We sell teaching aids to schools and science shops, and customers ask for a small working engine that shows how heat becomes motion.
Please design a desk-top Stirling engine that runs on the heat of a cup of hot water.

1. It stands on an ordinary cup with a rim 70 to 78 mm across the outside. The water may be as hot as 95 °C. No flame is used.
2. Once started, it keeps running until its warm and cool sides are only 20 K apart. It should also run when stood on ice.
3. It turns slowly enough to follow by eye, at 60 to 180 turns a minute.
4. Pupils can see everything that moves, including what happens inside the air space.
5. It fits within a circle of 100 mm and is no more than 145 mm high, without the cup.
6. It weighs no more than 250 g, so that it sits safely on a light cup.
7. It is started with a finger on the flywheel while the other hand steadies the engine. Allow for 5 N in the plane of the wheel.
8. It runs without oil. The part that the air pushes on can be taken out for cleaning without tools.
9. Teachers will take the drive apart. When it is rebuilt, the timing must come back without measuring.
10. We expect to sell 20,000 a year. It is a middle-priced product: cost matters, but it will stand on a desk and must look well made.

## Design

**What a cup of water offers**

Over water at 95 °C, I expect the warm side to reach about 85 °C. The cool side has only room air. If the enclosed air swings by 16 K around 320 K, its pressure swings by 16/320, or 5%. I therefore design for 0.05 bar. Forces are tiny, so friction, leaks and heat short-circuits decide whether the engine runs. The largest load on the drive is the 5 N finger.

**Where the air is moved and where it works**

I use a wide, flat chamber with a loose displacer, and a separate small power cylinder on top. The alternative puts the power piston on the displacer's axis, with the rod running through it. That needs a second sliding seal inside the piston and crowds both links into one line. With separate cylinders, pupils can also follow the two motions separately.

**Fitting the chamber to the cup**

The screws that hold the chamber together have heads 1.6 mm high under the hot plate. If they sat inside a 70 mm rim, their circle could be 66 mm at most, and the displacer would shrink to about 51 mm. That is 56% of the area I get with the screws outside. So the heads stand outside the largest rim: on an 83 mm circle, 4 mm heads start at 79 mm. The plates then become 88 mm across, with 1.4 mm of metal between hole and edge.

Both plates are 1 mm stainless 304, about 48 g each. Plates of 2 mm would add some 96 g and take the engine to nearly 300 g.

**A clear wall that keeps the heat apart**

The wall is a polycarbonate ring, 78 mm outside and 2.5 mm thick. Acrylic is as clear, but softens too close to 85 °C. Six brass standoffs, 20 mm long, set the distance between the plates. The ring is 19.6 mm high and carries a silicone O-ring at each end. Each 1.5 mm cord has 1.2 mm of room, a squeeze of 20%.

The standoffs are the main heat leak. At 50 K they pass about 6 × 115 W/mK × 5.7 mm² / 20 mm × 50 K = 10 W. Stainless would pass about a seventh of that, but 240,000 small tapped holes a year favour brass. A waist of 2.7 mm trims the leak a little. But cold plate and column, some 9,000 mm² at 10 W/m²K, shed only 0.09 W/K, while the standoffs pass 0.2. Of 65 K over hot water, 65 × 0.09/0.29 = 20 K would remain, and of 20 K on ice 6 K, less than the 7 K the piston needs. Stainless standoffs would leave at most 49 and 15 K, as the ring and the air pass heat too, so they must be fitted, though dearer to tap. As the air's swing of 16 K is a third of 49 K, ice would give it only 5 K, so the piston must also sweep at least a third less.

**Sharing out 20 mm of height**

The displacer is closed-cell cross-linked polyethylene foam, 68 by 7 mm, good to 100 °C. It lies on the 0.5 mm flange of an aluminium bush and moves 8 mm. From the hot plate upward the height goes to 0.9 mm of clearance, 0.5 of flange, 7 of foam, 8 of stroke, 1.4 of clearance and 2.2 for the column screw's head. That makes 20.

Nothing is adjusted: the rod's tips bottom in bush and clevis. The 1.97 mm rod runs in a brass guide with a 2.00 mm bore, 10.2 mm long. This play tilts the foam's edge by only 0.03/10.2 × 34 = 0.1 mm.

**How much the piston may sweep**

The piston is 12.59 mm across and moves 10 mm, sweeping 1.25 cm³. The chamber holds about 58 cm³ of air, so the volume changes by 2.1%. A mean air swing of about 6.9 K balances that. The 20 K at which the engine must still run give only 16/49 × 20 = 6.5 K, and ice at most 5 K. A 15 mm bore with the same stroke would need 10 K. A stroke of 6.6 mm would need only 4.5 K, but would leave just 0.8 mm of metal between crank pin and shaft, so the crank has to be worked out anew.

A rubber diaphragm would not leak, but its stiffness would use up part of a force of only 0.005 N/mm² × 124 mm² = 0.6 N. I buy a graphite piston and glass cylinder as a matched set with 0.01 mm of play. They run dry.

The glass is pushed over one O-ring on an aluminium seat. To clean it, turn the piston to the top, lift the glass just over 9 mm and slide the link back off its crank pin. Glass, piston and link come away together.

**One column, two cranks**

A single aluminium column carries two shielded 3 × 7 × 3 mm bearings, run dry. A column on each side of the wheel would spread the bearings further, but needs another hole in the sealed plate and two bores in line. With one column, both seats are reamed in one pass.

The 5 N push acts 7.5 mm ahead of the front bearing's centre. In the 2.99 mm shaft that gives 37.5 Nmm / 2.6 mm³ = 14 MPa. The column stays below 3 MPa.

The hub in front carries the flywheel and is also the displacer's crank, with a throw of 4 mm. The power crank behind has a throw of 5 mm. Each is held by a set screw on its own flat of the shaft. The flats are a quarter turn apart, so the displacer leads by 90° after every rebuild in which the shaft goes back the same way round.

**What the wheel stores**

The flywheel is 86.5 mm across and 1 mm thick, just within the plates' edge, where it is least likely to be knocked. Its 6 mm rim weighs 12 g and stores 1.5 mJ at 120 turns a minute. Lifting piston, fork and link, about 4 g, through 10 mm takes 0.4 mJ. The displacer with its rod, clevis and link, about 5 g, takes as much again over 8 mm. A quarter turn apart, the two add up to 0.6 mJ. At 60 turns a minute the rim stores only 0.4 mJ, so the wheel needs a counterweight of about 0.7 g at its rim, and the slow end needs testing. Six curved spokes leave the drive visible.

**Making 20,000 a year**

- Plates, flywheel and links are blanked from stainless sheet. Holes stay wider than the sheet is thick. One link shape serves both sides. The wheel's bore and rim are cut in one stroke, for balance.
- The ring is moulded. Its inner and outer faces lean the same way by 0.75°, which keeps the wall even.
- The foam is cut with a die. Its 8 mm centre hole is wider than the foam is thick.
- Standoffs, guide, seat, column, cranks, clevis, fork and bush are turned from brass or aluminium bar, and milled, slit or cross-drilled where needed.
- Shaft and rod are stainless 303, ground.
- Bearings, O-rings, screws, nuts, grooved pins, the glass and piston set and the hex key are bought.

**Order of assembly**

1. Screw the standoffs to the hot plate and set the ring with its two seals between them.
2. Fit guide, seat and column to the cold plate with sealant, and push in the bearings.
3. Bond foam and rod to the bush, pass the rod up through the guide and screw on the clevis.
4. Lower the cold plate onto the standoffs and tighten the screws crosswise.
5. Join fork, link, piston, glass and power crank, and push the glass over its seat.
6. Fix the hub, with its wheel, to the shaft by its set screw. Pass the shaft through the bearings into the crank and tighten the second set screw on its flat.
7. Hang the front link on its crank pin and pin it to the clevis.

**Check against the brief**

1. Cup: met. The screw heads start at 79 mm, which leaves 0.5 mm on each side of a 78 mm rim. The ring and foam would bear even the water's own 95 °C: polycarbonate softens near 145 °C, and the foam is good to 100 °C.
2. Running down to 20 K: missed at the present sweep, as the air swings by 6.5 K and the piston needs 6.9 K, before any friction. With brass standoffs, even water at 95 °C leaves only these 20 K, so the engine wouldn't run on it at all. On ice: missed with brass standoffs, and with stainless ones too at the present sweep.
3. Speed: to be tested with the counterweight, above all at 60 turns a minute.
4. View: missed in part. Displacer, piston, links and cranks show through the clear ring, the glass and the open wheel. The joint inside the piston and the shaft inside the column stay hidden. The buyer is to say whether they may.
5. Size: met, 88 mm across and 143.4 mm high.
6. Mass: about 200 g by estimate, which leaves 50 g for the guard and counterweight; to be weighed with both.
7. Push of 5 N: shaft and column are strong enough, at 14 MPa and under 3 MPa against yield points of about 200 and 240 MPa. The column is held by one screw without a key, so its grip against twisting is to be tested, as is the bending of the 1 mm plate under its foot. A safe hold for the other hand: missed. The hot plate's bare edge, at 85 °C, can burn it. A clear guard must enclose the plates' edges and standoffs, within the 100 mm circle. It must also keep fingers off the plate's underside outside the cup's rim, and yet let air pass, as a guard closed at the top would hold warm air under the cold plate's edge. Its shape has to be worked out.
8. No oil, and cleaning without tools: met in the layout. Dry life is to be tested.
9. Timing: missed if the shaft goes back the other way round. The two flats must be longer and lie equally far from its ends, so that either way fits. The front link comes off only after its wrist pin has been driven out. A pin that teachers can remove and refit, such as a screw with a plain shank, must replace it.
10. Cost: not costed; prices for 20,000 a year must be obtained before release.

Three weak spots remain:

- Only the standoffs locate the ring. Pushed against them, it leaves 1.2 mm beside the foam on one side and 3.5 mm on the other, so the air flows unevenly. Ribs on the ring, or a jig that centres it until the screws are tight, have to be worked out.
- The foam's upper clearance is tight. Machined lengths (0.37), foam 0.5 mm too thick and 1° of tilt (0.6) together leave about 0.1 mm, and that counts the 0.15 mm by which the link's play lets the foam hang lower. Each displacer must therefore be gauged for thickness and tilt before it goes in.
- The brass standoffs leak heat, as worked out above, and so warm the cold plate. How far apart the two sides stay, over hot water and on ice, is to be tested.

The model that follows doesn't have these changes yet. Before its release:

1. Swap the standoffs, cut the piston's sweep, add the counterweight and run it on hot water and ice.
2. Work out the guard, add it and measure how warm it gets.
3. Lengthen and move the flats, replace the front wrist pin and settle how the ring is centred.
4. Hear the buyer on the hidden parts. If they must show, a way to open up the piston's joint and the column has to be worked out.

design.py (build123d, millimetres) builds the pieces and their assembly, and ends with product, the parts list, where each made piece names the folder of its shop programs.

FILE: design.py
"""Low-temperature Stirling engine, gamma type, that runs on a cup of hot water."""
from math import cos, radians, sin, sqrt, tan

from build123d import *


# Bought parts
PITCH = {2: 0.4, 3: 0.5, 4: 0.7}
RIM_SCREW, RIM_SCREW_L, RIM_HEAD_D, RIM_HEAD_H = 2, 5, 4, 1.6  # ISO 7045 M2
FOOT_SCREW, FOOT_SCREW_L, FOOT_HEAD_D, FOOT_HEAD_H = 4, 8, 7.6, 2.2  # ISO 7380 M4
SET_SCREW, SET_SCREW_L = 3, 4  # ISO 4026 M3
NUT, NUT_AF, NUT_H = 4, 7, 2  # ISO 4035 M4
BEARING_BORE, BEARING_D, BEARING_W, INNER_RING_D, OUTER_RING_BORE = 3, 7, 3, 4.3, 4.5  # SF683ZZ, 440C stainless, run dry
BEARING_FLANGE_D, BEARING_FLANGE_T = 8.1, 0.8
PIN_D, CRANK_PIN_L, WRIST_PIN_L = 2, 10, 6  # DIN 1474 and DIN 1472 pins, grooved over half their length and pressed in dry
PIN_RIDGES_D, PIN_RIDGE_R = 2.08, 0.2  # mean over the tapering ridges
SEAL_BORE, SEAL_CORD = 74.5, 1.5  # silicone O-ring 73 x 1.5, as stretched on the ring's lip
GLASS_SEAL_BORE, GLASS_SEAL_CORD = 11, 1  # silicone O-ring 11 x 1
GLASS_D, GLASS_BORE, GLASS_H, GLASS_CHAMFER = 15, 12.6, 34, 0.3  # ends ground; sold as a matched set with its graphite piston
PISTON_PLAY, PISTON_H, PISTON_CROWN, PISTON_BORE = 0.01, 11, 4, 10
KEY_AF, KEY_LONG, KEY_SHORT, KEY_BEND = 1.5, 91.5, 15.5, 3  # ISO 2936, extra long, for the ISO 4026 M3 set screws
KEY_X, KEY_Y, KEY_ANGLE = 55, 86, -1.2

# Fits
SLIDE_PLAY = 0.03  # the rod seals by this play alone
GLUE_PLAY = 0.05
END_PLAY = 0.2
PIN_PILOT, PIN_MOUTH = 1.8, 2.6
DRILL_POINT = 118
EDGE = 0.2

# Chamber
PLATE_D, PLATE_T, SCREW_CIRCLE, POSTS, RIM_HOLE = 88, 1, 83, 6, 2.2
POST_D, POST_H, POST_END, POST_WAIST = 3.2, 20, 5, 2.7
POST_TAPPED, POST_DRILLED = 4.8, 5.6
RING_D, RING_WALL = 78, 2.5
RING_DRAFT, RING_FILLET = 0.75, 0.5  # for the mould
RING_GAP, SEAL_ROOM = 0.2, 1.2  # the seals are squeezed by a fifth
RING_H, RING_LIP = POST_H - 2 * RING_GAP, SEAL_ROOM - RING_GAP
SPIGOT_L, SPIGOT_PLAIN, SPIGOT_HOLE, FOOT_HOLE = 3.2, 0.9, 4.1, 4.3

# Displacer
GUIDE_D, GUIDE_RIM, GUIDE_TOP_D, GUIDE_H, GUIDE_FLARE = 10, 1.7, 4.6, 7, 7.5
GUIDE_BORE = 2
FOAM_D, FOAM_T = 68, 7  # closed-cell cross-linked PE foam, split to thickness, good to 100 C
FOAM_HOLE, BUSH_FLANGE_D, BUSH_FLANGE_T = 8, 18, 0.5  # the foam lies on the flange
BUSH_H = BUSH_FLANGE_T + FOAM_T
ROD_D = GUIDE_BORE - SLIDE_PLAY  # also the crest of its M2 6g thread, which passes through the guide
ROD_L, ROD_THREAD, ROD_THREAD_L = 32, 2, 5.8
ROD_TIP_D, ROD_TIP_L = 1.4, 1.5  # the tips bottom in bush and clevis, so the foam stops 1.4 short at both ends
ROD_IN_BUSH, BUSH_REAMED, BUSH_PILOT, ROD_IN_CLEVIS = 6, 5, 1.8, 5.4

# Column
COLUMN_Y, COLUMN_D, COLUMN_H, COLUMN_CHAMFER = 15, 13, 86, 0.5
WAIST_FROM, WAIST_TO, WAIST_D, AXLE_H = 15, 65, 9.5, 76.5
FOOT_TAPPED, FOOT_DRILLED = 8.5, 10.5
RECESS_D, RECESS_DEPTH = 13, 4.3  # room for the hub's boss; the front bearing's flange lies on its floor
SPOT_FACE_D, SPOT_FACE_DEPTH = 9, BEARING_FLANGE_T  # the rear bearing's flange lies on it

# Flywheel, cranks and shaft
WHEEL_D, WHEEL_T, WHEEL_RIM, WHEEL_CENTRE_D = 86.5, 1, 6, 20
WHEEL_BORE, WHEEL_FLAT = 12, 5.5  # driven by the flat on the hub's boss
SPOKES, SPOKE_R = 6, 32.3
SPOKE_BACK, SPOKE_FRONT = (33, 10), (34.2, -35.5)  # centres of a window's two arcs: radius, angle
WINDOW_CORNERS = (0.5, 0.5, 2, 3.5)  # radii, two at the centre and two at the rim
HUB_Y, HUB_D, HUB_FACE_D, HUB_T, HUB_LAND = 2, 19, 14.5, 3.5, 0.7
BOSS_D, BOSS_FLAT, BOSS_L = WHEEL_BORE - GLUE_PLAY, WHEEL_FLAT - GLUE_PLAY, 6
COLLAR_D, COLLAR_L = 4.2, 0.4  # bears on the bearing's inner ring only
CRANK_D, CRANK_T, DISPLACER_THROW = 16, 7.5, 4
HUB_L, CRANK_L = HUB_T + BOSS_L + COLLAR_L, CRANK_T + COLLAR_L
HUB_SCREW_AT, CRANK_SCREW_AT, PIN_IN_HUB, PIN_IN_CRANK = 6.5, 3.8, 5, 6
PISTON_THROW, LEAD = 5, 90  # the wheel turns anticlockwise, and the displacer runs ahead of the piston
SHAFT_D, SHAFT_L, SHAFT_SUNK = BEARING_BORE - 0.01, 27, 0.2
SHAFT_FLAT, SHAFT_FLAT_L = 1.2, 4

# Links, clevis and fork
# The power link is the displacer link's twin
LINK_L, LINK_T, LINK_HEAD_D, LINK_EYE_D, LINK_HOLE = 51.5, 0.8, 6.4, 4.2, 2.15
LINK_BELLY, LINK_WAIST, LINK_WAIST_AT, LINK_BLEND = 5.1, 3, 31, 30
LINK_WINDOWS = ((7, 3), (13, 2.5))  # below the crank pin, diameter
CLEVIS_D, CLEVIS_L, CLEVIS_CHAMFER, PIN_BELOW_TOP, SLOT_W, SLOT_DEPTH = 5, 16, 0.6, 3, 0.9, 5.6
CLEVIS_TAPPED = 4.7
FORK_L, FORK_STUD, FORK_STUD_L, FORK_NECK_D, FORK_NECK_L = 7, 3, 4, 2.2, 1  # its pin lies within the piston's skirt

# Power cylinder
CYLINDER_Y, SEAT_H, SEAT_GROOVE_W = 31, 9, 1.5
SEAT_D, PORT_D = GLASS_BORE - 0.1, 2  # only the O-ring presses on the glass, however warm the seat

# Places
POSE = 208  # the displacer's crank pin, clockwise from the top
FLOOR_Z = RIM_HEAD_H + PLATE_T
CEILING_Z = FLOOR_Z + POST_H
DECK_Z = CEILING_Z + PLATE_T
AXLE_Z = DECK_Z + AXLE_H
SHAFT_Y = HUB_Y + SHAFT_SUNK
FRONT_BEARING_Y = COLUMN_Y - COLUMN_D / 2 + RECESS_DEPTH - BEARING_FLANGE_T
REAR_BEARING_Y = COLUMN_Y + COLUMN_D / 2 - SPOT_FACE_DEPTH + BEARING_FLANGE_T
CRANK_Y = REAR_BEARING_Y + END_PLAY / 2 + CRANK_L
HUB_FLAT_AT, CRANK_FLAT_AT = HUB_SCREW_AT - SHAFT_SUNK, CRANK_Y - CRANK_SCREW_AT - SHAFT_Y
ON_BASE = (Align.CENTER, Align.CENTER, Align.MIN)
HANGING = (Align.CENTER, Align.CENTER, Align.MAX)


def point_length(d):
    return d / 2 / tan(radians(DRILL_POINT / 2))


def tapped_hole(thread, tapped, drilled, flat_floor=False):
    """A blind tapped hole that rises from z = 0."""
    core = thread - PITCH[thread]
    with BuildPart() as hole:
        Cylinder(thread / 2, tapped, align=ON_BASE)
        Cylinder(core / 2, drilled, align=ON_BASE)
        if not flat_floor:
            with Locations((0, 0, drilled)):
                Cone(core / 2, 0, point_length(core), align=ON_BASE)
    return hole.part


def make_hot_plate():
    with BuildPart() as plate:
        with BuildSketch():
            Circle(PLATE_D / 2)
            with PolarLocations(SCREW_CIRCLE / 2, POSTS):
                Circle(RIM_HOLE / 2, mode=Mode.SUBTRACT)
        extrude(amount=PLATE_T)
    return plate.part


def make_cold_plate():
    with BuildPart() as plate:
        add(make_hot_plate())
        with Locations((0, 0), (0, CYLINDER_Y)):
            Hole(SPIGOT_HOLE / 2)
        with Locations((0, COLUMN_Y)):
            Hole(FOOT_HOLE / 2)
    return plate.part


def make_chamber_ring():
    """An O-ring 73 x 1.5 is stretched over the lip at each end, and the shoulder presses it on the plate."""
    lean, outer, inner, lip = tan(radians(RING_DRAFT)), RING_D / 2, RING_D / 2 - RING_WALL, SEAL_BORE / 2
    shoulder = RING_H - RING_LIP
    with BuildPart() as ring:
        with BuildSketch(Plane.XZ) as wall:
            Polygon((inner, 0), (lip, 0), (lip, RING_LIP), (outer, RING_LIP), (outer - lean * (shoulder - RING_LIP), shoulder),
                    (lip, shoulder), (lip, RING_H), (inner - lean * RING_H, RING_H), align=None)
            fillet([wall.vertices().sort_by_distance((lip, z))[0] for z in (RING_LIP, shoulder)], RING_FILLET)
        revolve(axis=Axis.Z)
    return ring.part


def make_standoff():
    r = POST_D / 2
    with BuildPart() as post:
        with BuildSketch(Plane.XZ):
            with BuildLine():
                Polyline((r, POST_H - POST_END), (r, POST_H), (0, POST_H), (0, 0), (r, 0), (r, POST_END))
                ThreePointArc((r, POST_END), (POST_WAIST / 2, POST_H / 2), (r, POST_H - POST_END))
            make_face()
        revolve(axis=Axis.Z)
        with Locations(Pos(), Pos(0, 0, POST_H) * Rot(180, 0, 0)):
            add(tapped_hole(RIM_SCREW, POST_TAPPED, POST_DRILLED), mode=Mode.SUBTRACT)
    return post.part


def make_rod_guide():
    with BuildPart() as guide:
        with BuildSketch(Plane.XZ):
            with BuildLine():
                Polyline((GUIDE_TOP_D / 2, GUIDE_H), (0, GUIDE_H), (0, 0), (GUIDE_D / 2, 0), (GUIDE_D / 2, GUIDE_RIM))
                RadiusArc((GUIDE_D / 2, GUIDE_RIM), (GUIDE_TOP_D / 2, GUIDE_H), GUIDE_FLARE)
            make_face()
        revolve(axis=Axis.Z)
        Cylinder(NUT / 2, SPIGOT_L, align=HANGING)  # threaded for the thin nut
        chamfer(guide.edges().sort_by(Axis.Z)[0], EDGE)
        Hole(GUIDE_BORE / 2)
    return guide.part


def make_column():
    """An SF683ZZ bearing is pushed into each end of one H7 bore, up to its flange; hub and crank keep them in."""
    r = COLUMN_D / 2
    with BuildPart() as column:
        with BuildSketch(Plane.XZ):
            with BuildLine():
                Polyline((r, WAIST_TO), (r, COLUMN_H), (0, COLUMN_H), (0, 0), (r, 0), (r, WAIST_FROM))
                ThreePointArc((r, WAIST_FROM), (WAIST_D / 2, (WAIST_FROM + WAIST_TO) / 2), (r, WAIST_TO))
            make_face()
        revolve(axis=Axis.Z)
        chamfer(column.edges().sort_by(Axis.Z)[-1], COLUMN_CHAMFER)
        add(tapped_hole(FOOT_SCREW, FOOT_TAPPED, FOOT_DRILLED), mode=Mode.SUBTRACT)
        for side, d, depth in ((Rot(90, 0, 0), RECESS_D, RECESS_DEPTH), (Rot(-90, 0, 0), SPOT_FACE_D, SPOT_FACE_DEPTH)):
            with Locations(Pos(0, 0, AXLE_H) * side * Pos(0, 0, r - depth)):
                Cylinder(d / 2, depth, align=ON_BASE, mode=Mode.SUBTRACT)
                CounterSinkHole(BEARING_D / 2, BEARING_D / 2 + EDGE, r - depth, counter_sink_angle=90)
    return column.part


def make_cylinder_seat():
    """The glass is pushed over its O-ring, and pulls off by hand with piston and link for cleaning."""
    with BuildPart() as seat:
        Cylinder(SEAT_D / 2, SEAT_H, align=ON_BASE)
        with BuildSketch(Plane.XY.offset(SEAT_H / 2)):  # groove for the O-ring 11 x 1, squeezed by a fifth
            Circle(SEAT_D / 2)
            Circle(GLASS_SEAL_BORE / 2, mode=Mode.SUBTRACT)
        extrude(amount=SEAT_GROOVE_W / 2, both=True, mode=Mode.SUBTRACT)
        Cylinder(NUT / 2, SPIGOT_L, align=HANGING)  # threaded for the thin nut
        rims = seat.edges().sort_by(Axis.Z)
        chamfer([rims[0], rims[-1]], EDGE)
        Hole(PORT_D / 2)
    return seat.part


def make_power_cylinder():
    with BuildPart() as glass:
        add(make_tube(GLASS_D, GLASS_BORE, GLASS_H))
        chamfer(glass.edges().filter_by(GeomType.CIRCLE), GLASS_CHAMFER)
    return glass.part


def make_piston():
    """A graphite cup that runs dry in the glass, crown downward."""
    with BuildPart() as piston:
        Cylinder((GLASS_BORE - PISTON_PLAY) / 2, PISTON_H, align=ON_BASE)
        chamfer(piston.edges().filter_by(GeomType.CIRCLE), EDGE)
        with Locations((0, 0, PISTON_H)):
            CounterBoreHole(FORK_STUD / 2, PISTON_BORE / 2, PISTON_H - PISTON_CROWN)
    return piston.part


def slotted_end(length):
    """A round bar, slit at its top for a link and cross-reamed for a DIN 1472 pin of 2, which grips in the front cheek."""
    with BuildPart() as bar:
        Cylinder(CLEVIS_D / 2, length, align=ON_BASE)
        chamfer(bar.edges().sort_by(Axis.Z)[-1], CLEVIS_CHAMFER)
        with Locations((0, 0, length)):
            Box(CLEVIS_D, SLOT_W, SLOT_DEPTH, align=HANGING, mode=Mode.SUBTRACT)
        with Locations(Plane.XZ.offset(CLEVIS_D / 2) * Pos(0, length - PIN_BELOW_TOP)):
            CounterSinkHole(PIN_D / 2, PIN_MOUTH / 2, counter_sink_angle=90)
    return bar.part


def make_clevis():
    with BuildPart() as clevis:
        add(slotted_end(CLEVIS_L))
        chamfer(clevis.edges().sort_by(Axis.Z)[0], EDGE)
        add(tapped_hole(ROD_THREAD, CLEVIS_TAPPED, ROD_IN_CLEVIS, flat_floor=True), mode=Mode.SUBTRACT)
    return clevis.part


def make_piston_fork():
    with BuildPart() as fork:
        add(slotted_end(FORK_L))
        Cylinder(FORK_NECK_D / 2, FORK_NECK_L, align=HANGING)
        with Locations((0, 0, -FORK_NECK_L)):
            Cylinder(FORK_STUD / 2, FORK_STUD_L - FORK_NECK_L, align=HANGING)
        chamfer(fork.edges().sort_by(Axis.Z)[0], EDGE)
    return fork.part


def make_displacer():
    with BuildPart() as disc:
        Cylinder(FOAM_D / 2, FOAM_T, align=ON_BASE)
        Hole(FOAM_HOLE / 2)
    return disc.part


def make_displacer_bush():
    with BuildPart() as bush:
        Cylinder(BUSH_FLANGE_D / 2, BUSH_FLANGE_T, align=ON_BASE)
        Cylinder((FOAM_HOLE - GLUE_PLAY) / 2, BUSH_H, align=ON_BASE)
        chamfer(bush.edges().sort_by(Axis.Z)[-1], EDGE)
        with Locations((0, 0, BUSH_H)):
            CounterBoreHole(BUSH_PILOT / 2, GUIDE_BORE / 2, BUSH_REAMED, ROD_IN_BUSH)
    return bush.part


def make_displacer_rod():
    with BuildPart() as rod:
        with Locations((0, 0, ROD_TIP_L)):
            Cylinder(ROD_D / 2, ROD_L - 2 * ROD_TIP_L, align=ON_BASE)
        chamfer(rod.edges().filter_by(GeomType.CIRCLE), (ROD_D - ROD_TIP_D) / 2)
        Cylinder(ROD_TIP_D / 2, ROD_L, align=ON_BASE)
    return rod.part


def make_link():
    """The crank pin's eye lies at the origin, the wrist pin's along +x."""
    with BuildPart() as link:
        with BuildSketch() as outline:
            with BuildLine():
                ThreePointArc((0, LINK_HEAD_D / 2), (LINK_WAIST_AT / 2, LINK_BELLY / 2), (LINK_WAIST_AT, LINK_WAIST / 2))
                Line((LINK_WAIST_AT, LINK_WAIST / 2), (LINK_L, LINK_EYE_D / 2))
                mirror(about=Plane.XZ)
                ThreePointArc((0, LINK_HEAD_D / 2), (-LINK_HEAD_D / 2, 0), (0, -LINK_HEAD_D / 2))
                ThreePointArc((LINK_L, LINK_EYE_D / 2), (LINK_L + LINK_EYE_D / 2, 0), (LINK_L, -LINK_EYE_D / 2))
            make_face()
            fillet(outline.vertices().filter_by_position(Axis.X, LINK_WAIST_AT - 1, LINK_WAIST_AT + 1), LINK_BLEND)
            for x, d in ((0, LINK_HOLE), (LINK_L, LINK_HOLE), *LINK_WINDOWS):
                with Locations((x, 0)):
                    Circle(d / 2, mode=Mode.SUBTRACT)
        extrude(amount=LINK_T)
    return link.part


def wheel_window():
    with BuildSketch() as window:
        Circle(WHEEL_D / 2 - WHEEL_RIM)
        Circle(WHEEL_CENTRE_D / 2, mode=Mode.SUBTRACT)
        for (radius, angle), mode in ((SPOKE_FRONT, Mode.INTERSECT), (SPOKE_BACK, Mode.SUBTRACT)):
            with PolarLocations(radius, 1, angle):
                Circle(SPOKE_R, mode=mode)
        corners = window.vertices().sort_by(lambda v: (round(Vector(v).length), -v.Y))
        for corner, radius in zip(corners, WINDOW_CORNERS):
            fillet(window.vertices().sort_by_distance(corner)[0], radius)
    return window.sketch


def make_flywheel():
    window = wheel_window()
    with BuildPart() as wheel:
        with BuildSketch():
            Circle(WHEEL_D / 2)
            with PolarLocations(0, SPOKES):
                add(window, mode=Mode.SUBTRACT)
        extrude(amount=WHEEL_T)
        with BuildSketch():
            Circle(WHEEL_BORE / 2)
            split(bisect_by=Plane.XZ.offset(-WHEEL_FLAT))
        extrude(amount=WHEEL_T, mode=Mode.SUBTRACT)
    return wheel.part


def crank_holes(length, throw, pin_depth, screw_at):
    """The shaft's bore, the set screw's thread on +y, and on +x the pin's hole, reamed from z = 0 to the step that stops the pin."""
    with BuildPart() as holes:
        Cylinder(BEARING_BORE / 2, length, align=ON_BASE)
        Cone(BEARING_BORE / 2 + EDGE, BEARING_BORE / 2, EDGE, align=ON_BASE)
        with Locations((throw, 0)):
            Cylinder(PIN_PILOT / 2, length, align=ON_BASE)
            Cylinder(PIN_D / 2, pin_depth, align=ON_BASE)
        with Locations(Plane.XZ * Pos(0, screw_at)):
            Cylinder(SET_SCREW / 2, CRANK_D, align=HANGING)
    return holes.part


def make_hub():
    """Carries the flywheel and is the displacer's crank."""
    with BuildPart() as hub:
        with Locations((0, 0, HUB_T)):
            Cylinder(BOSS_D / 2, BOSS_L, align=ON_BASE)
        split(bisect_by=Plane.XZ.offset(-BOSS_FLAT))
        Cone(HUB_FACE_D / 2, HUB_D / 2, HUB_T - HUB_LAND, align=ON_BASE)
        with Locations((0, 0, HUB_T)):
            Cylinder(HUB_D / 2, HUB_LAND, align=HANGING)
        Cylinder(COLLAR_D / 2, HUB_L, align=ON_BASE)
        add(crank_holes(HUB_L, DISPLACER_THROW, PIN_IN_HUB, HUB_SCREW_AT), mode=Mode.SUBTRACT)
    return hub.part


def make_power_crank():
    """Like the hub, it has its pin's face at z = 0 and its collar toward the bearing."""
    with BuildPart() as crank:
        Cylinder(CRANK_D / 2, CRANK_T, align=ON_BASE)
        chamfer(crank.edges().filter_by(GeomType.CIRCLE), EDGE)
        Cylinder(COLLAR_D / 2, CRANK_L, align=ON_BASE)
        add(crank_holes(CRANK_L, PISTON_THROW, PIN_IN_CRANK, CRANK_SCREW_AT), mode=Mode.SUBTRACT)
    return crank.part


def make_shaft():
    """Two flats for the set screws, a quarter turn apart, fix the timing."""
    with BuildPart() as shaft:
        Cylinder(SHAFT_D / 2, SHAFT_L, align=ON_BASE)
        chamfer(shaft.edges().filter_by(GeomType.CIRCLE), EDGE)
        for angle, at in ((0, HUB_FLAT_AT), (LEAD + 180, CRANK_FLAT_AT)):
            with Locations(Rot(0, 0, angle) * Pos(0, SHAFT_FLAT + SHAFT_D / 2, at)):
                Box(SHAFT_D, SHAFT_D, SHAFT_FLAT_L, mode=Mode.SUBTRACT)
    return shaft.part


def domed_screw(d, length, head_d, head_h, rim_h, top_d):
    with BuildPart() as screw:
        with BuildSketch(Plane.XZ):
            with BuildLine():
                Polyline((top_d / 2, head_h), (0, head_h), (0, -length), (d / 2, -length), (d / 2, 0), (head_d / 2, 0), (head_d / 2, rim_h))
                RadiusArc((head_d / 2, rim_h), (top_d / 2, head_h), -0.45 * head_d)
            make_face()
        revolve(axis=Axis.Z)
        chamfer(screw.edges().sort_by(Axis.Z)[0], d / 8)
    return screw.part

def make_rim_screw():
    with BuildPart() as screw:
        add(domed_screw(RIM_SCREW, RIM_SCREW_L, RIM_HEAD_D, RIM_HEAD_H, 0.7, 2.2))
        for plane in (Plane.XZ, Plane.YZ):  # cross recess, size 0
            with BuildSketch(plane):
                Polygon((-0.3, 0.5), (0.3, 0.5), (1.1, RIM_HEAD_H), (-1.1, RIM_HEAD_H), align=None)
            extrude(amount=0.25, both=True, mode=Mode.SUBTRACT)
    return screw.part


def make_column_screw():
    with BuildPart() as screw:
        add(domed_screw(FOOT_SCREW, FOOT_SCREW_L, FOOT_HEAD_D, FOOT_HEAD_H, 0.4, 3.2))
        with BuildSketch(Plane.XY.offset(FOOT_HEAD_H)):
            RegularPolygon(2.5 / 2, 6, major_radius=False)
        extrude(amount=-1.3, mode=Mode.SUBTRACT)
    return screw.part


def make_set_screw():
    with BuildPart() as screw:
        Cylinder(SET_SCREW / 2, SET_SCREW_L, align=HANGING)
        chamfer(screw.edges().sort_by(Axis.Z)[0], SET_SCREW / 8)
        with BuildSketch():
            RegularPolygon(KEY_AF / 2, 6, major_radius=False)
        extrude(amount=-1.5, mode=Mode.SUBTRACT)
    return screw.part


def make_thin_nut():
    with BuildPart() as nut:
        with BuildSketch():
            RegularPolygon(NUT_AF / 2, 6, major_radius=False)
        extrude(amount=NUT_H)
        Hole(NUT / 2)
    return nut.part


def make_grooved_pin(length):
    """The link runs on the smooth lower half, and three ridges on the upper half bite into the hole."""
    with BuildPart() as pin:
        Cylinder(PIN_D / 2, length, align=ON_BASE)
        chamfer(pin.edges().filter_by(GeomType.CIRCLE), EDGE)
        with BuildSketch(Plane.XY.offset(length / 2)):
            with PolarLocations(PIN_RIDGES_D / 2 - PIN_RIDGE_R, 3):
                Circle(PIN_RIDGE_R)
        extrude(amount=length / 2 - EDGE)
    return pin.part

def make_tube(outside, bore, length):
    with BuildPart() as tube:
        Cylinder(outside / 2, length, align=ON_BASE)
        Hole(bore / 2)
    return tube.part


def make_bearing_outer_ring():
    with BuildPart() as ring:
        Cylinder(BEARING_D / 2, BEARING_W, align=ON_BASE)
        Cylinder(BEARING_FLANGE_D / 2, BEARING_FLANGE_T, align=ON_BASE)
        Hole(OUTER_RING_BORE / 2)
    return ring.part


def make_o_ring(bore, cord):
    with BuildPart() as seal:
        Torus((bore + cord) / 2, cord / 2)
    return seal.part


def make_hex_key():
    with BuildPart() as key:
        with BuildLine():
            FilletPolyline((0, -KEY_LONG), (0, 0), (-KEY_SHORT, 0), radius=KEY_BEND)
        with BuildSketch(Plane.XZ.offset(KEY_LONG)):
            RegularPolygon(KEY_AF / 2, 6, major_radius=False)
        sweep()
    return key.part


def on_shaft(y, angle):
    """z runs back along the shaft, x points to the crank pin."""
    return Plane((0, y, AXLE_Z), (sin(radians(angle)), 0, cos(radians(angle))), (0, 1, 0)).location


def crank_and_link(y, throw, angle):
    """The centres of crank pin and wrist pin, and the place of the link between them."""
    top = Vector(throw * sin(radians(angle)), y, AXLE_Z + throw * cos(radians(angle)))
    foot = Vector(0, y, top.Z - sqrt(LINK_L**2 - top.X**2))
    return top, foot, Plane(top, foot - top, (0, 1, 0)).location * Pos(0, 0, -LINK_T / 2)


if __name__ == "__main__":
    front_pin, front_wrist, front_link = crank_and_link(0, DISPLACER_THROW, POSE)
    rear_pin, rear_wrist, rear_link = crank_and_link(CYLINDER_Y, PISTON_THROW, POSE + LEAD)
    clevis_z = front_wrist.Z + PIN_BELOW_TOP - CLEVIS_L
    rod_z = clevis_z + ROD_IN_CLEVIS - ROD_L
    bush_z = rod_z + ROD_IN_BUSH - BUSH_H
    fork_z = rear_wrist.Z + PIN_BELOW_TOP - FORK_L
    down, backward, forward = Rot(180, 0, 0), Rot(-90, 0, 0), Rot(90, 0, 0)
    hub, crank = on_shaft(HUB_Y, POSE), on_shaft(CRANK_Y, POSE + LEAD) * down
    bearings = on_shaft(FRONT_BEARING_Y, 0), on_shaft(REAR_BEARING_Y, 0) * down
    posts = PolarLocations(SCREW_CIRCLE / 2, POSTS).locations
    standoff, rim_screw, seal, nut = make_standoff(), make_rim_screw(), make_o_ring(SEAL_BORE, SEAL_CORD), make_thin_nut()
    link, set_screw, crank_pin, wrist_pin = make_link(), make_set_screw(), make_grooved_pin(CRANK_PIN_L), make_grooved_pin(WRIST_PIN_L)
    inner_ring, outer_ring = make_tube(INNER_RING_D, BEARING_BORE, BEARING_W), make_bearing_outer_ring()

    assembly = Compound(children=[
        Pos(0, 0, RIM_HEAD_H) * make_hot_plate(),  # Hot plate-1
        Pos(0, 0, CEILING_Z) * make_cold_plate(),  # Cold plate-1
        Pos(0, 0, FLOOR_Z + RING_GAP) * make_chamber_ring(),  # Chamber ring-1
        *[Pos(0, 0, z) * seal for z in (FLOOR_Z + SEAL_ROOM / 2, CEILING_Z - SEAL_ROOM / 2)],  # Chamber seal
        *[Pos(0, 0, FLOOR_Z) * post * standoff for post in posts],  # Standoff
        *[Pos(0, 0, RIM_HEAD_H) * post * down * rim_screw for post in posts],  # Rim screw
        *[Pos(0, 0, DECK_Z) * post * rim_screw for post in posts],  # Rim screw
        Pos(0, 0, DECK_Z) * make_rod_guide(),  # Rod guide-1
        Pos(0, CYLINDER_Y, DECK_Z) * make_cylinder_seat(),  # Cylinder seat-1
        *[Pos(0, y, CEILING_Z - NUT_H) * nut for y in (0, CYLINDER_Y)],  # Thin nut
        Pos(0, CYLINDER_Y, DECK_Z + SEAT_H / 2) * make_o_ring(GLASS_SEAL_BORE, GLASS_SEAL_CORD),  # Cylinder seal-1
        Pos(0, CYLINDER_Y, DECK_Z) * make_power_cylinder(),  # Power cylinder-1
        Pos(0, COLUMN_Y, DECK_Z) * make_column(),  # Column-1
        Pos(0, COLUMN_Y, CEILING_Z) * down * make_column_screw(),  # Column screw-1
        *[place * outer_ring for place in bearings],  # Bearing outer ring
        *[place * inner_ring for place in bearings],  # Bearing inner ring
        on_shaft(SHAFT_Y, POSE) * make_shaft(),  # Shaft-1
        hub * make_hub(),  # Hub-1
        hub * Pos(0, 0, HUB_T) * make_flywheel(),  # Flywheel-1
        crank * make_power_crank(),  # Power crank-1
        hub * Pos(0, SHAFT_FLAT + SET_SCREW_L, HUB_SCREW_AT) * backward * set_screw,  # Set screw-1
        crank * Pos(0, SHAFT_FLAT + SET_SCREW_L, CRANK_SCREW_AT) * backward * set_screw,  # Set screw-2
        hub * Pos(DISPLACER_THROW, 0, PIN_IN_HUB - CRANK_PIN_L) * crank_pin,  # Crank pin-1
        crank * Pos(PISTON_THROW, 0, PIN_IN_CRANK - CRANK_PIN_L) * crank_pin,  # Crank pin-2
        front_link * link,  # Link-1
        rear_link * link,  # Link-2
        *[Pos(wrist) * Pos(0, CLEVIS_D / 2) * forward * wrist_pin for wrist in (front_wrist, rear_wrist)],  # Wrist pin
        Pos(0, 0, clevis_z) * make_clevis(),  # Clevis-1
        Pos(0, 0, rod_z) * make_displacer_rod(),  # Displacer rod-1
        Pos(0, 0, bush_z) * make_displacer_bush(),  # Displacer bush-1
        Pos(0, 0, bush_z + BUSH_FLANGE_T) * make_displacer(),  # Displacer-1
        Pos(0, CYLINDER_Y, fork_z) * make_piston_fork(),  # Piston fork-1
        Pos(0, CYLINDER_Y, fork_z - PISTON_CROWN) * make_piston(),  # Piston-1
        Pos(KEY_X, KEY_Y, KEY_AF / 2) * Rot(0, 0, KEY_ANGLE) * make_hex_key(),  # Hex key-1
    ])

    def made(name, material, finish, *threads):
        return {name: {"folder": name.lower().replace(" ", "_"), "material": material, "finish": finish, "threads": list(threads)}}

    def thread(male, d, z0, z1):
        return {"male": male, "d": d, "pitch": PITCH[d], "from": [0, 0, z0], "to": [0, 0, z1]}

    def put(names, way, travel, **how):
        return {"put": [names] if isinstance(names, str) else names, "from": way, "travel": travel, **how}

    def copies(name, first, last):
        return [f"{name}-{n}" for n in range(first, last + 1)]

    SHEET, BAR, ALUMINIUM, BRASS = "stainless steel 304", "stainless steel 303", "aluminium 6061-T6", "brass C360"
    UP, DOWN, BACK, FRONT = [0, 0, 1], [0, 0, -1], [0, 1, 0], [0, -1, 0]
    spigot = thread(True, NUT, -SPIGOT_L, -SPIGOT_PLAIN)
    piston_set = "matched glass cylinder and graphite piston, bore 12.6 x 34"
    bearing = "flanged ball bearing SF683ZZ 3 x 7 x 3, stainless, shielded, dry"
    stainless, plated = {"material": "stainless steel", "finish": "stainless steel"}, {"material": "steel", "finish": "nickel"}

    product = {
        "name": "Low-temperature Stirling engine",
        "yearly": 20000,
        "pieces": {
            **made("Hot plate", SHEET, "stainless steel"),
            **made("Cold plate", SHEET, "stainless steel"),
            **made("Chamber ring", "PC", "clear"),  # bears the hot plate's 85 C over boiled water
            **made("Standoff", BRASS, "brass"),
            **made("Rod guide", BRASS, "brass", spigot),
            **made("Cylinder seat", ALUMINIUM, "aluminium", spigot),
            **made("Column", ALUMINIUM, "aluminium"),
            **made("Shaft", BAR, "stainless steel"),
            **made("Hub", ALUMINIUM, "aluminium"),
            **made("Flywheel", SHEET, "stainless steel"),
            **made("Power crank", ALUMINIUM, "aluminium"),
            **made("Link", SHEET, "stainless steel"),
            **made("Clevis", ALUMINIUM, "aluminium", thread(False, ROD_THREAD, 0, CLEVIS_TAPPED)),
            **made("Displacer rod", BAR, "stainless steel", thread(True, ROD_THREAD, ROD_L - ROD_TIP_L, ROD_L - ROD_THREAD_L)),
            **made("Displacer bush", ALUMINIUM, "aluminium"),
            **made("Displacer", "foam", "dark grey foam"),
            **made("Piston fork", BRASS, "brass", thread(True, FORK_STUD, -FORK_STUD_L, -FORK_NECK_L)),
            "Piston": {"bought": piston_set, "material": "graphite", "finish": "dark grey graphite", "grams": 1.5,
                       "threads": [thread(False, FORK_STUD, 0, PISTON_CROWN)]},
            "Power cylinder": {"bought": piston_set, "material": "glass", "finish": "clear", "grams": 4},
            "Cylinder seal": {"bought": "ORING 11x1", "material": "silicone", "finish": "light grey rubber"},
            "Chamber seal": {"bought": "ORING 73x1.5", "material": "silicone", "finish": "light grey rubber"},
            "Rim screw": {"bought": "ISO7045 M2x5", "finish": "stainless steel"},
            "Column screw": {"bought": "ISO7380 M4x8", "finish": "stainless steel"},
            "Set screw": {"bought": "ISO4026 M3x4", "finish": "stainless steel"},
            "Thin nut": {"bought": "ISO4035 M4", "finish": "stainless steel"},
            "Crank pin": {"bought": "grooved pin DIN 1474 2 x 10, nickel-plated", **plated, "grams": 0.25},
            "Wrist pin": {"bought": "grooved pin DIN 1472 2 x 6, nickel-plated", **plated, "grams": 0.15},
            "Bearing outer ring": {"bought": bearing, **stainless, "grams": 0.4},
            "Bearing inner ring": {"bought": bearing, **stainless, "grams": 0.1},
            "Hex key": {"bought": "hex key ISO 2936 1.5 mm, extra long", "material": "steel", "finish": "chrome", "grams": 2},
        },
        "bodies": {
            "frame": ["Hot plate-1"],
            "wheel": ["Shaft-1", "Hub-1", "Flywheel-1", "Power crank-1", *copies("Set screw", 1, 2), *copies("Crank pin", 1, 2),
                      *copies("Bearing inner ring", 1, 2)],
            "displacer link": ["Link-1"],
            "power link": ["Link-2"],
            "displacer": ["Displacer-1", "Displacer bush-1", "Displacer rod-1", "Clevis-1", "Wrist pin-1"],
            "piston": ["Piston-1", "Piston fork-1", "Wrist pin-2"],
        },
        "joins": [
            ["Power cylinder-1", "Cylinder seal-1", "press"],
            ["Flywheel-1", "Hub-1", "glue"],
            ["Displacer-1", "Displacer bush-1", "glue"],
            ["Displacer rod-1", "Displacer bush-1", "glue"],
            ["Crank pin-1", "Hub-1", "press"],
            ["Crank pin-2", "Power crank-1", "press"],
            ["Wrist pin-1", "Clevis-1", "press"],
            ["Wrist pin-2", "Piston fork-1", "press"],
            # Anaerobic flange sealant closes the three holes in the cold plate
            *[[name, "Cold plate-1", "glue"] for name in ("Rod guide-1", "Cylinder seat-1", "Column-1")],
            # Weak thread locker, which seals and can be undone
            ["Thin nut-1", "Rod guide-1", "glue"],
            ["Thin nut-2", "Cylinder seat-1", "glue"],
            ["Column screw-1", "Column-1", "glue"],
            ["Piston fork-1", "Piston-1", "glue"],
            ["Displacer rod-1", "Clevis-1", "glue"],
        ],
        "joints": [
            # Only the air drives the wheel, after a push by hand; cold, it coasts to where the two links' loads balance
            {"name": "fly", "type": "hinge", "on": "frame", "moves": "wheel", "at": [0, COLUMN_Y, AXLE_Z], "axis": BACK, "holds_by": "load"},
            {"name": "displacer pin", "type": "hinge", "on": "wheel", "moves": "displacer link", "at": front_pin, "axis": BACK},
            {"name": "power pin", "type": "hinge", "on": "wheel", "moves": "power link", "at": rear_pin, "axis": BACK},
            {"name": "displacer stroke", "type": "slide", "on": "frame", "moves": "displacer", "at": [0, 0, DECK_Z], "axis": UP},
            {"name": "piston stroke", "type": "slide", "on": "frame", "moves": "piston", "at": [0, CYLINDER_Y, fork_z], "axis": UP},
        ],
        "loops": [
            {"between": ["displacer link", "displacer"], "at": front_wrist, "axis": BACK},
            {"between": ["power link", "piston"], "at": rear_wrist, "axis": BACK},
        ],
        "gas": {"crank": "fly", "turns": -1, "seed": [0, CYLINDER_Y, DECK_Z],
                "box": [[-RING_D / 2 - 1, -RING_D / 2 - 1, RIM_HEAD_H], [RING_D / 2 + 1, RING_D / 2 + 1, DECK_Z + GLASS_H]],
                "hot_from": [0, 0, FLOOR_Z + (POST_H - FOOT_HEAD_H) / 2], "hot_way": DOWN},
        "order": [
            put("Hot plate-1", UP, 10),
            put(copies("Standoff", 1, POSTS), UP, 10),
            put(copies("Rim screw", 1, POSTS), DOWN, 10),
            {"group": "chamber", "steps": [put("Chamber ring-1", UP, 10), put("Chamber seal-1", DOWN, 5), put("Chamber seal-2", UP, 5)]},
            put("@chamber", UP, 30),
            {"group": "deck", "steps": [
                put("Cold plate-1", UP, 10),
                put(["Rod guide-1", "Cylinder seat-1"], UP, 10),
                put("Cylinder seal-1", UP, 10),
                put(copies("Thin nut", 1, 2), DOWN, 10),
                put("Column-1", UP, 10),
                put("Column screw-1", DOWN, 15),
                put(["Bearing outer ring-1", "Bearing inner ring-1"], FRONT, 10),
                put(["Bearing outer ring-2", "Bearing inner ring-2"], BACK, 10),
                {"group": "foam", "steps": [put("Displacer bush-1", UP, 10), put("Displacer-1", UP, 15), put("Displacer rod-1", UP, 15)]},
                put("@foam", DOWN, 25),
                put("Clevis-1", UP, 10)]},
            put("@deck", UP, 30),
            put(copies("Rim screw", POSTS + 1, 2 * POSTS), UP, 10),
            {"group": "power side", "steps": [
                put("Piston fork-1", UP, 10),
                put("Link-2", UP, 10),
                put("Wrist pin-2", FRONT, 10),
                put(["Piston-1", "Power cylinder-1"], DOWN, 35),
                {"group": "crank", "steps": [put("Power crank-1", FRONT, 10), put("Crank pin-2", BACK, 10)]},
                put("@crank", FRONT, 10)]},
            put("@power side", UP, 40),
            {"group": "rotor", "steps": [
                put("Hub-1", FRONT, 10),
                put("Crank pin-1", FRONT, 10),
                put("Flywheel-1", BACK, 10),
                put("Shaft-1", BACK, 15),
                put("Set screw-1", hub.y_axis.direction, 10)]},
            put("@rotor", FRONT, 35),
            put("Set screw-2", crank.y_axis.direction, 10),
            put("Link-1", FRONT, 10, turn={"at": front_pin, "axis": FRONT, "angle": 10}),
            put("Wrist pin-1", FRONT, 10),
            put("Hex key-1", UP, 10),
        ],
        "beside": ["Hex key-1"],
        "show": [{"move": {"fly": -180}, "seconds": 1}, {"move": {"fly": -2160}, "seconds": 5, "steady": True}],
        "spec": {"size": [None, None, 145], "hot": {"Hot plate-1": 85}, "loads": [{"in": "Chamber ring-1", "bar": 0.05}]},
    }
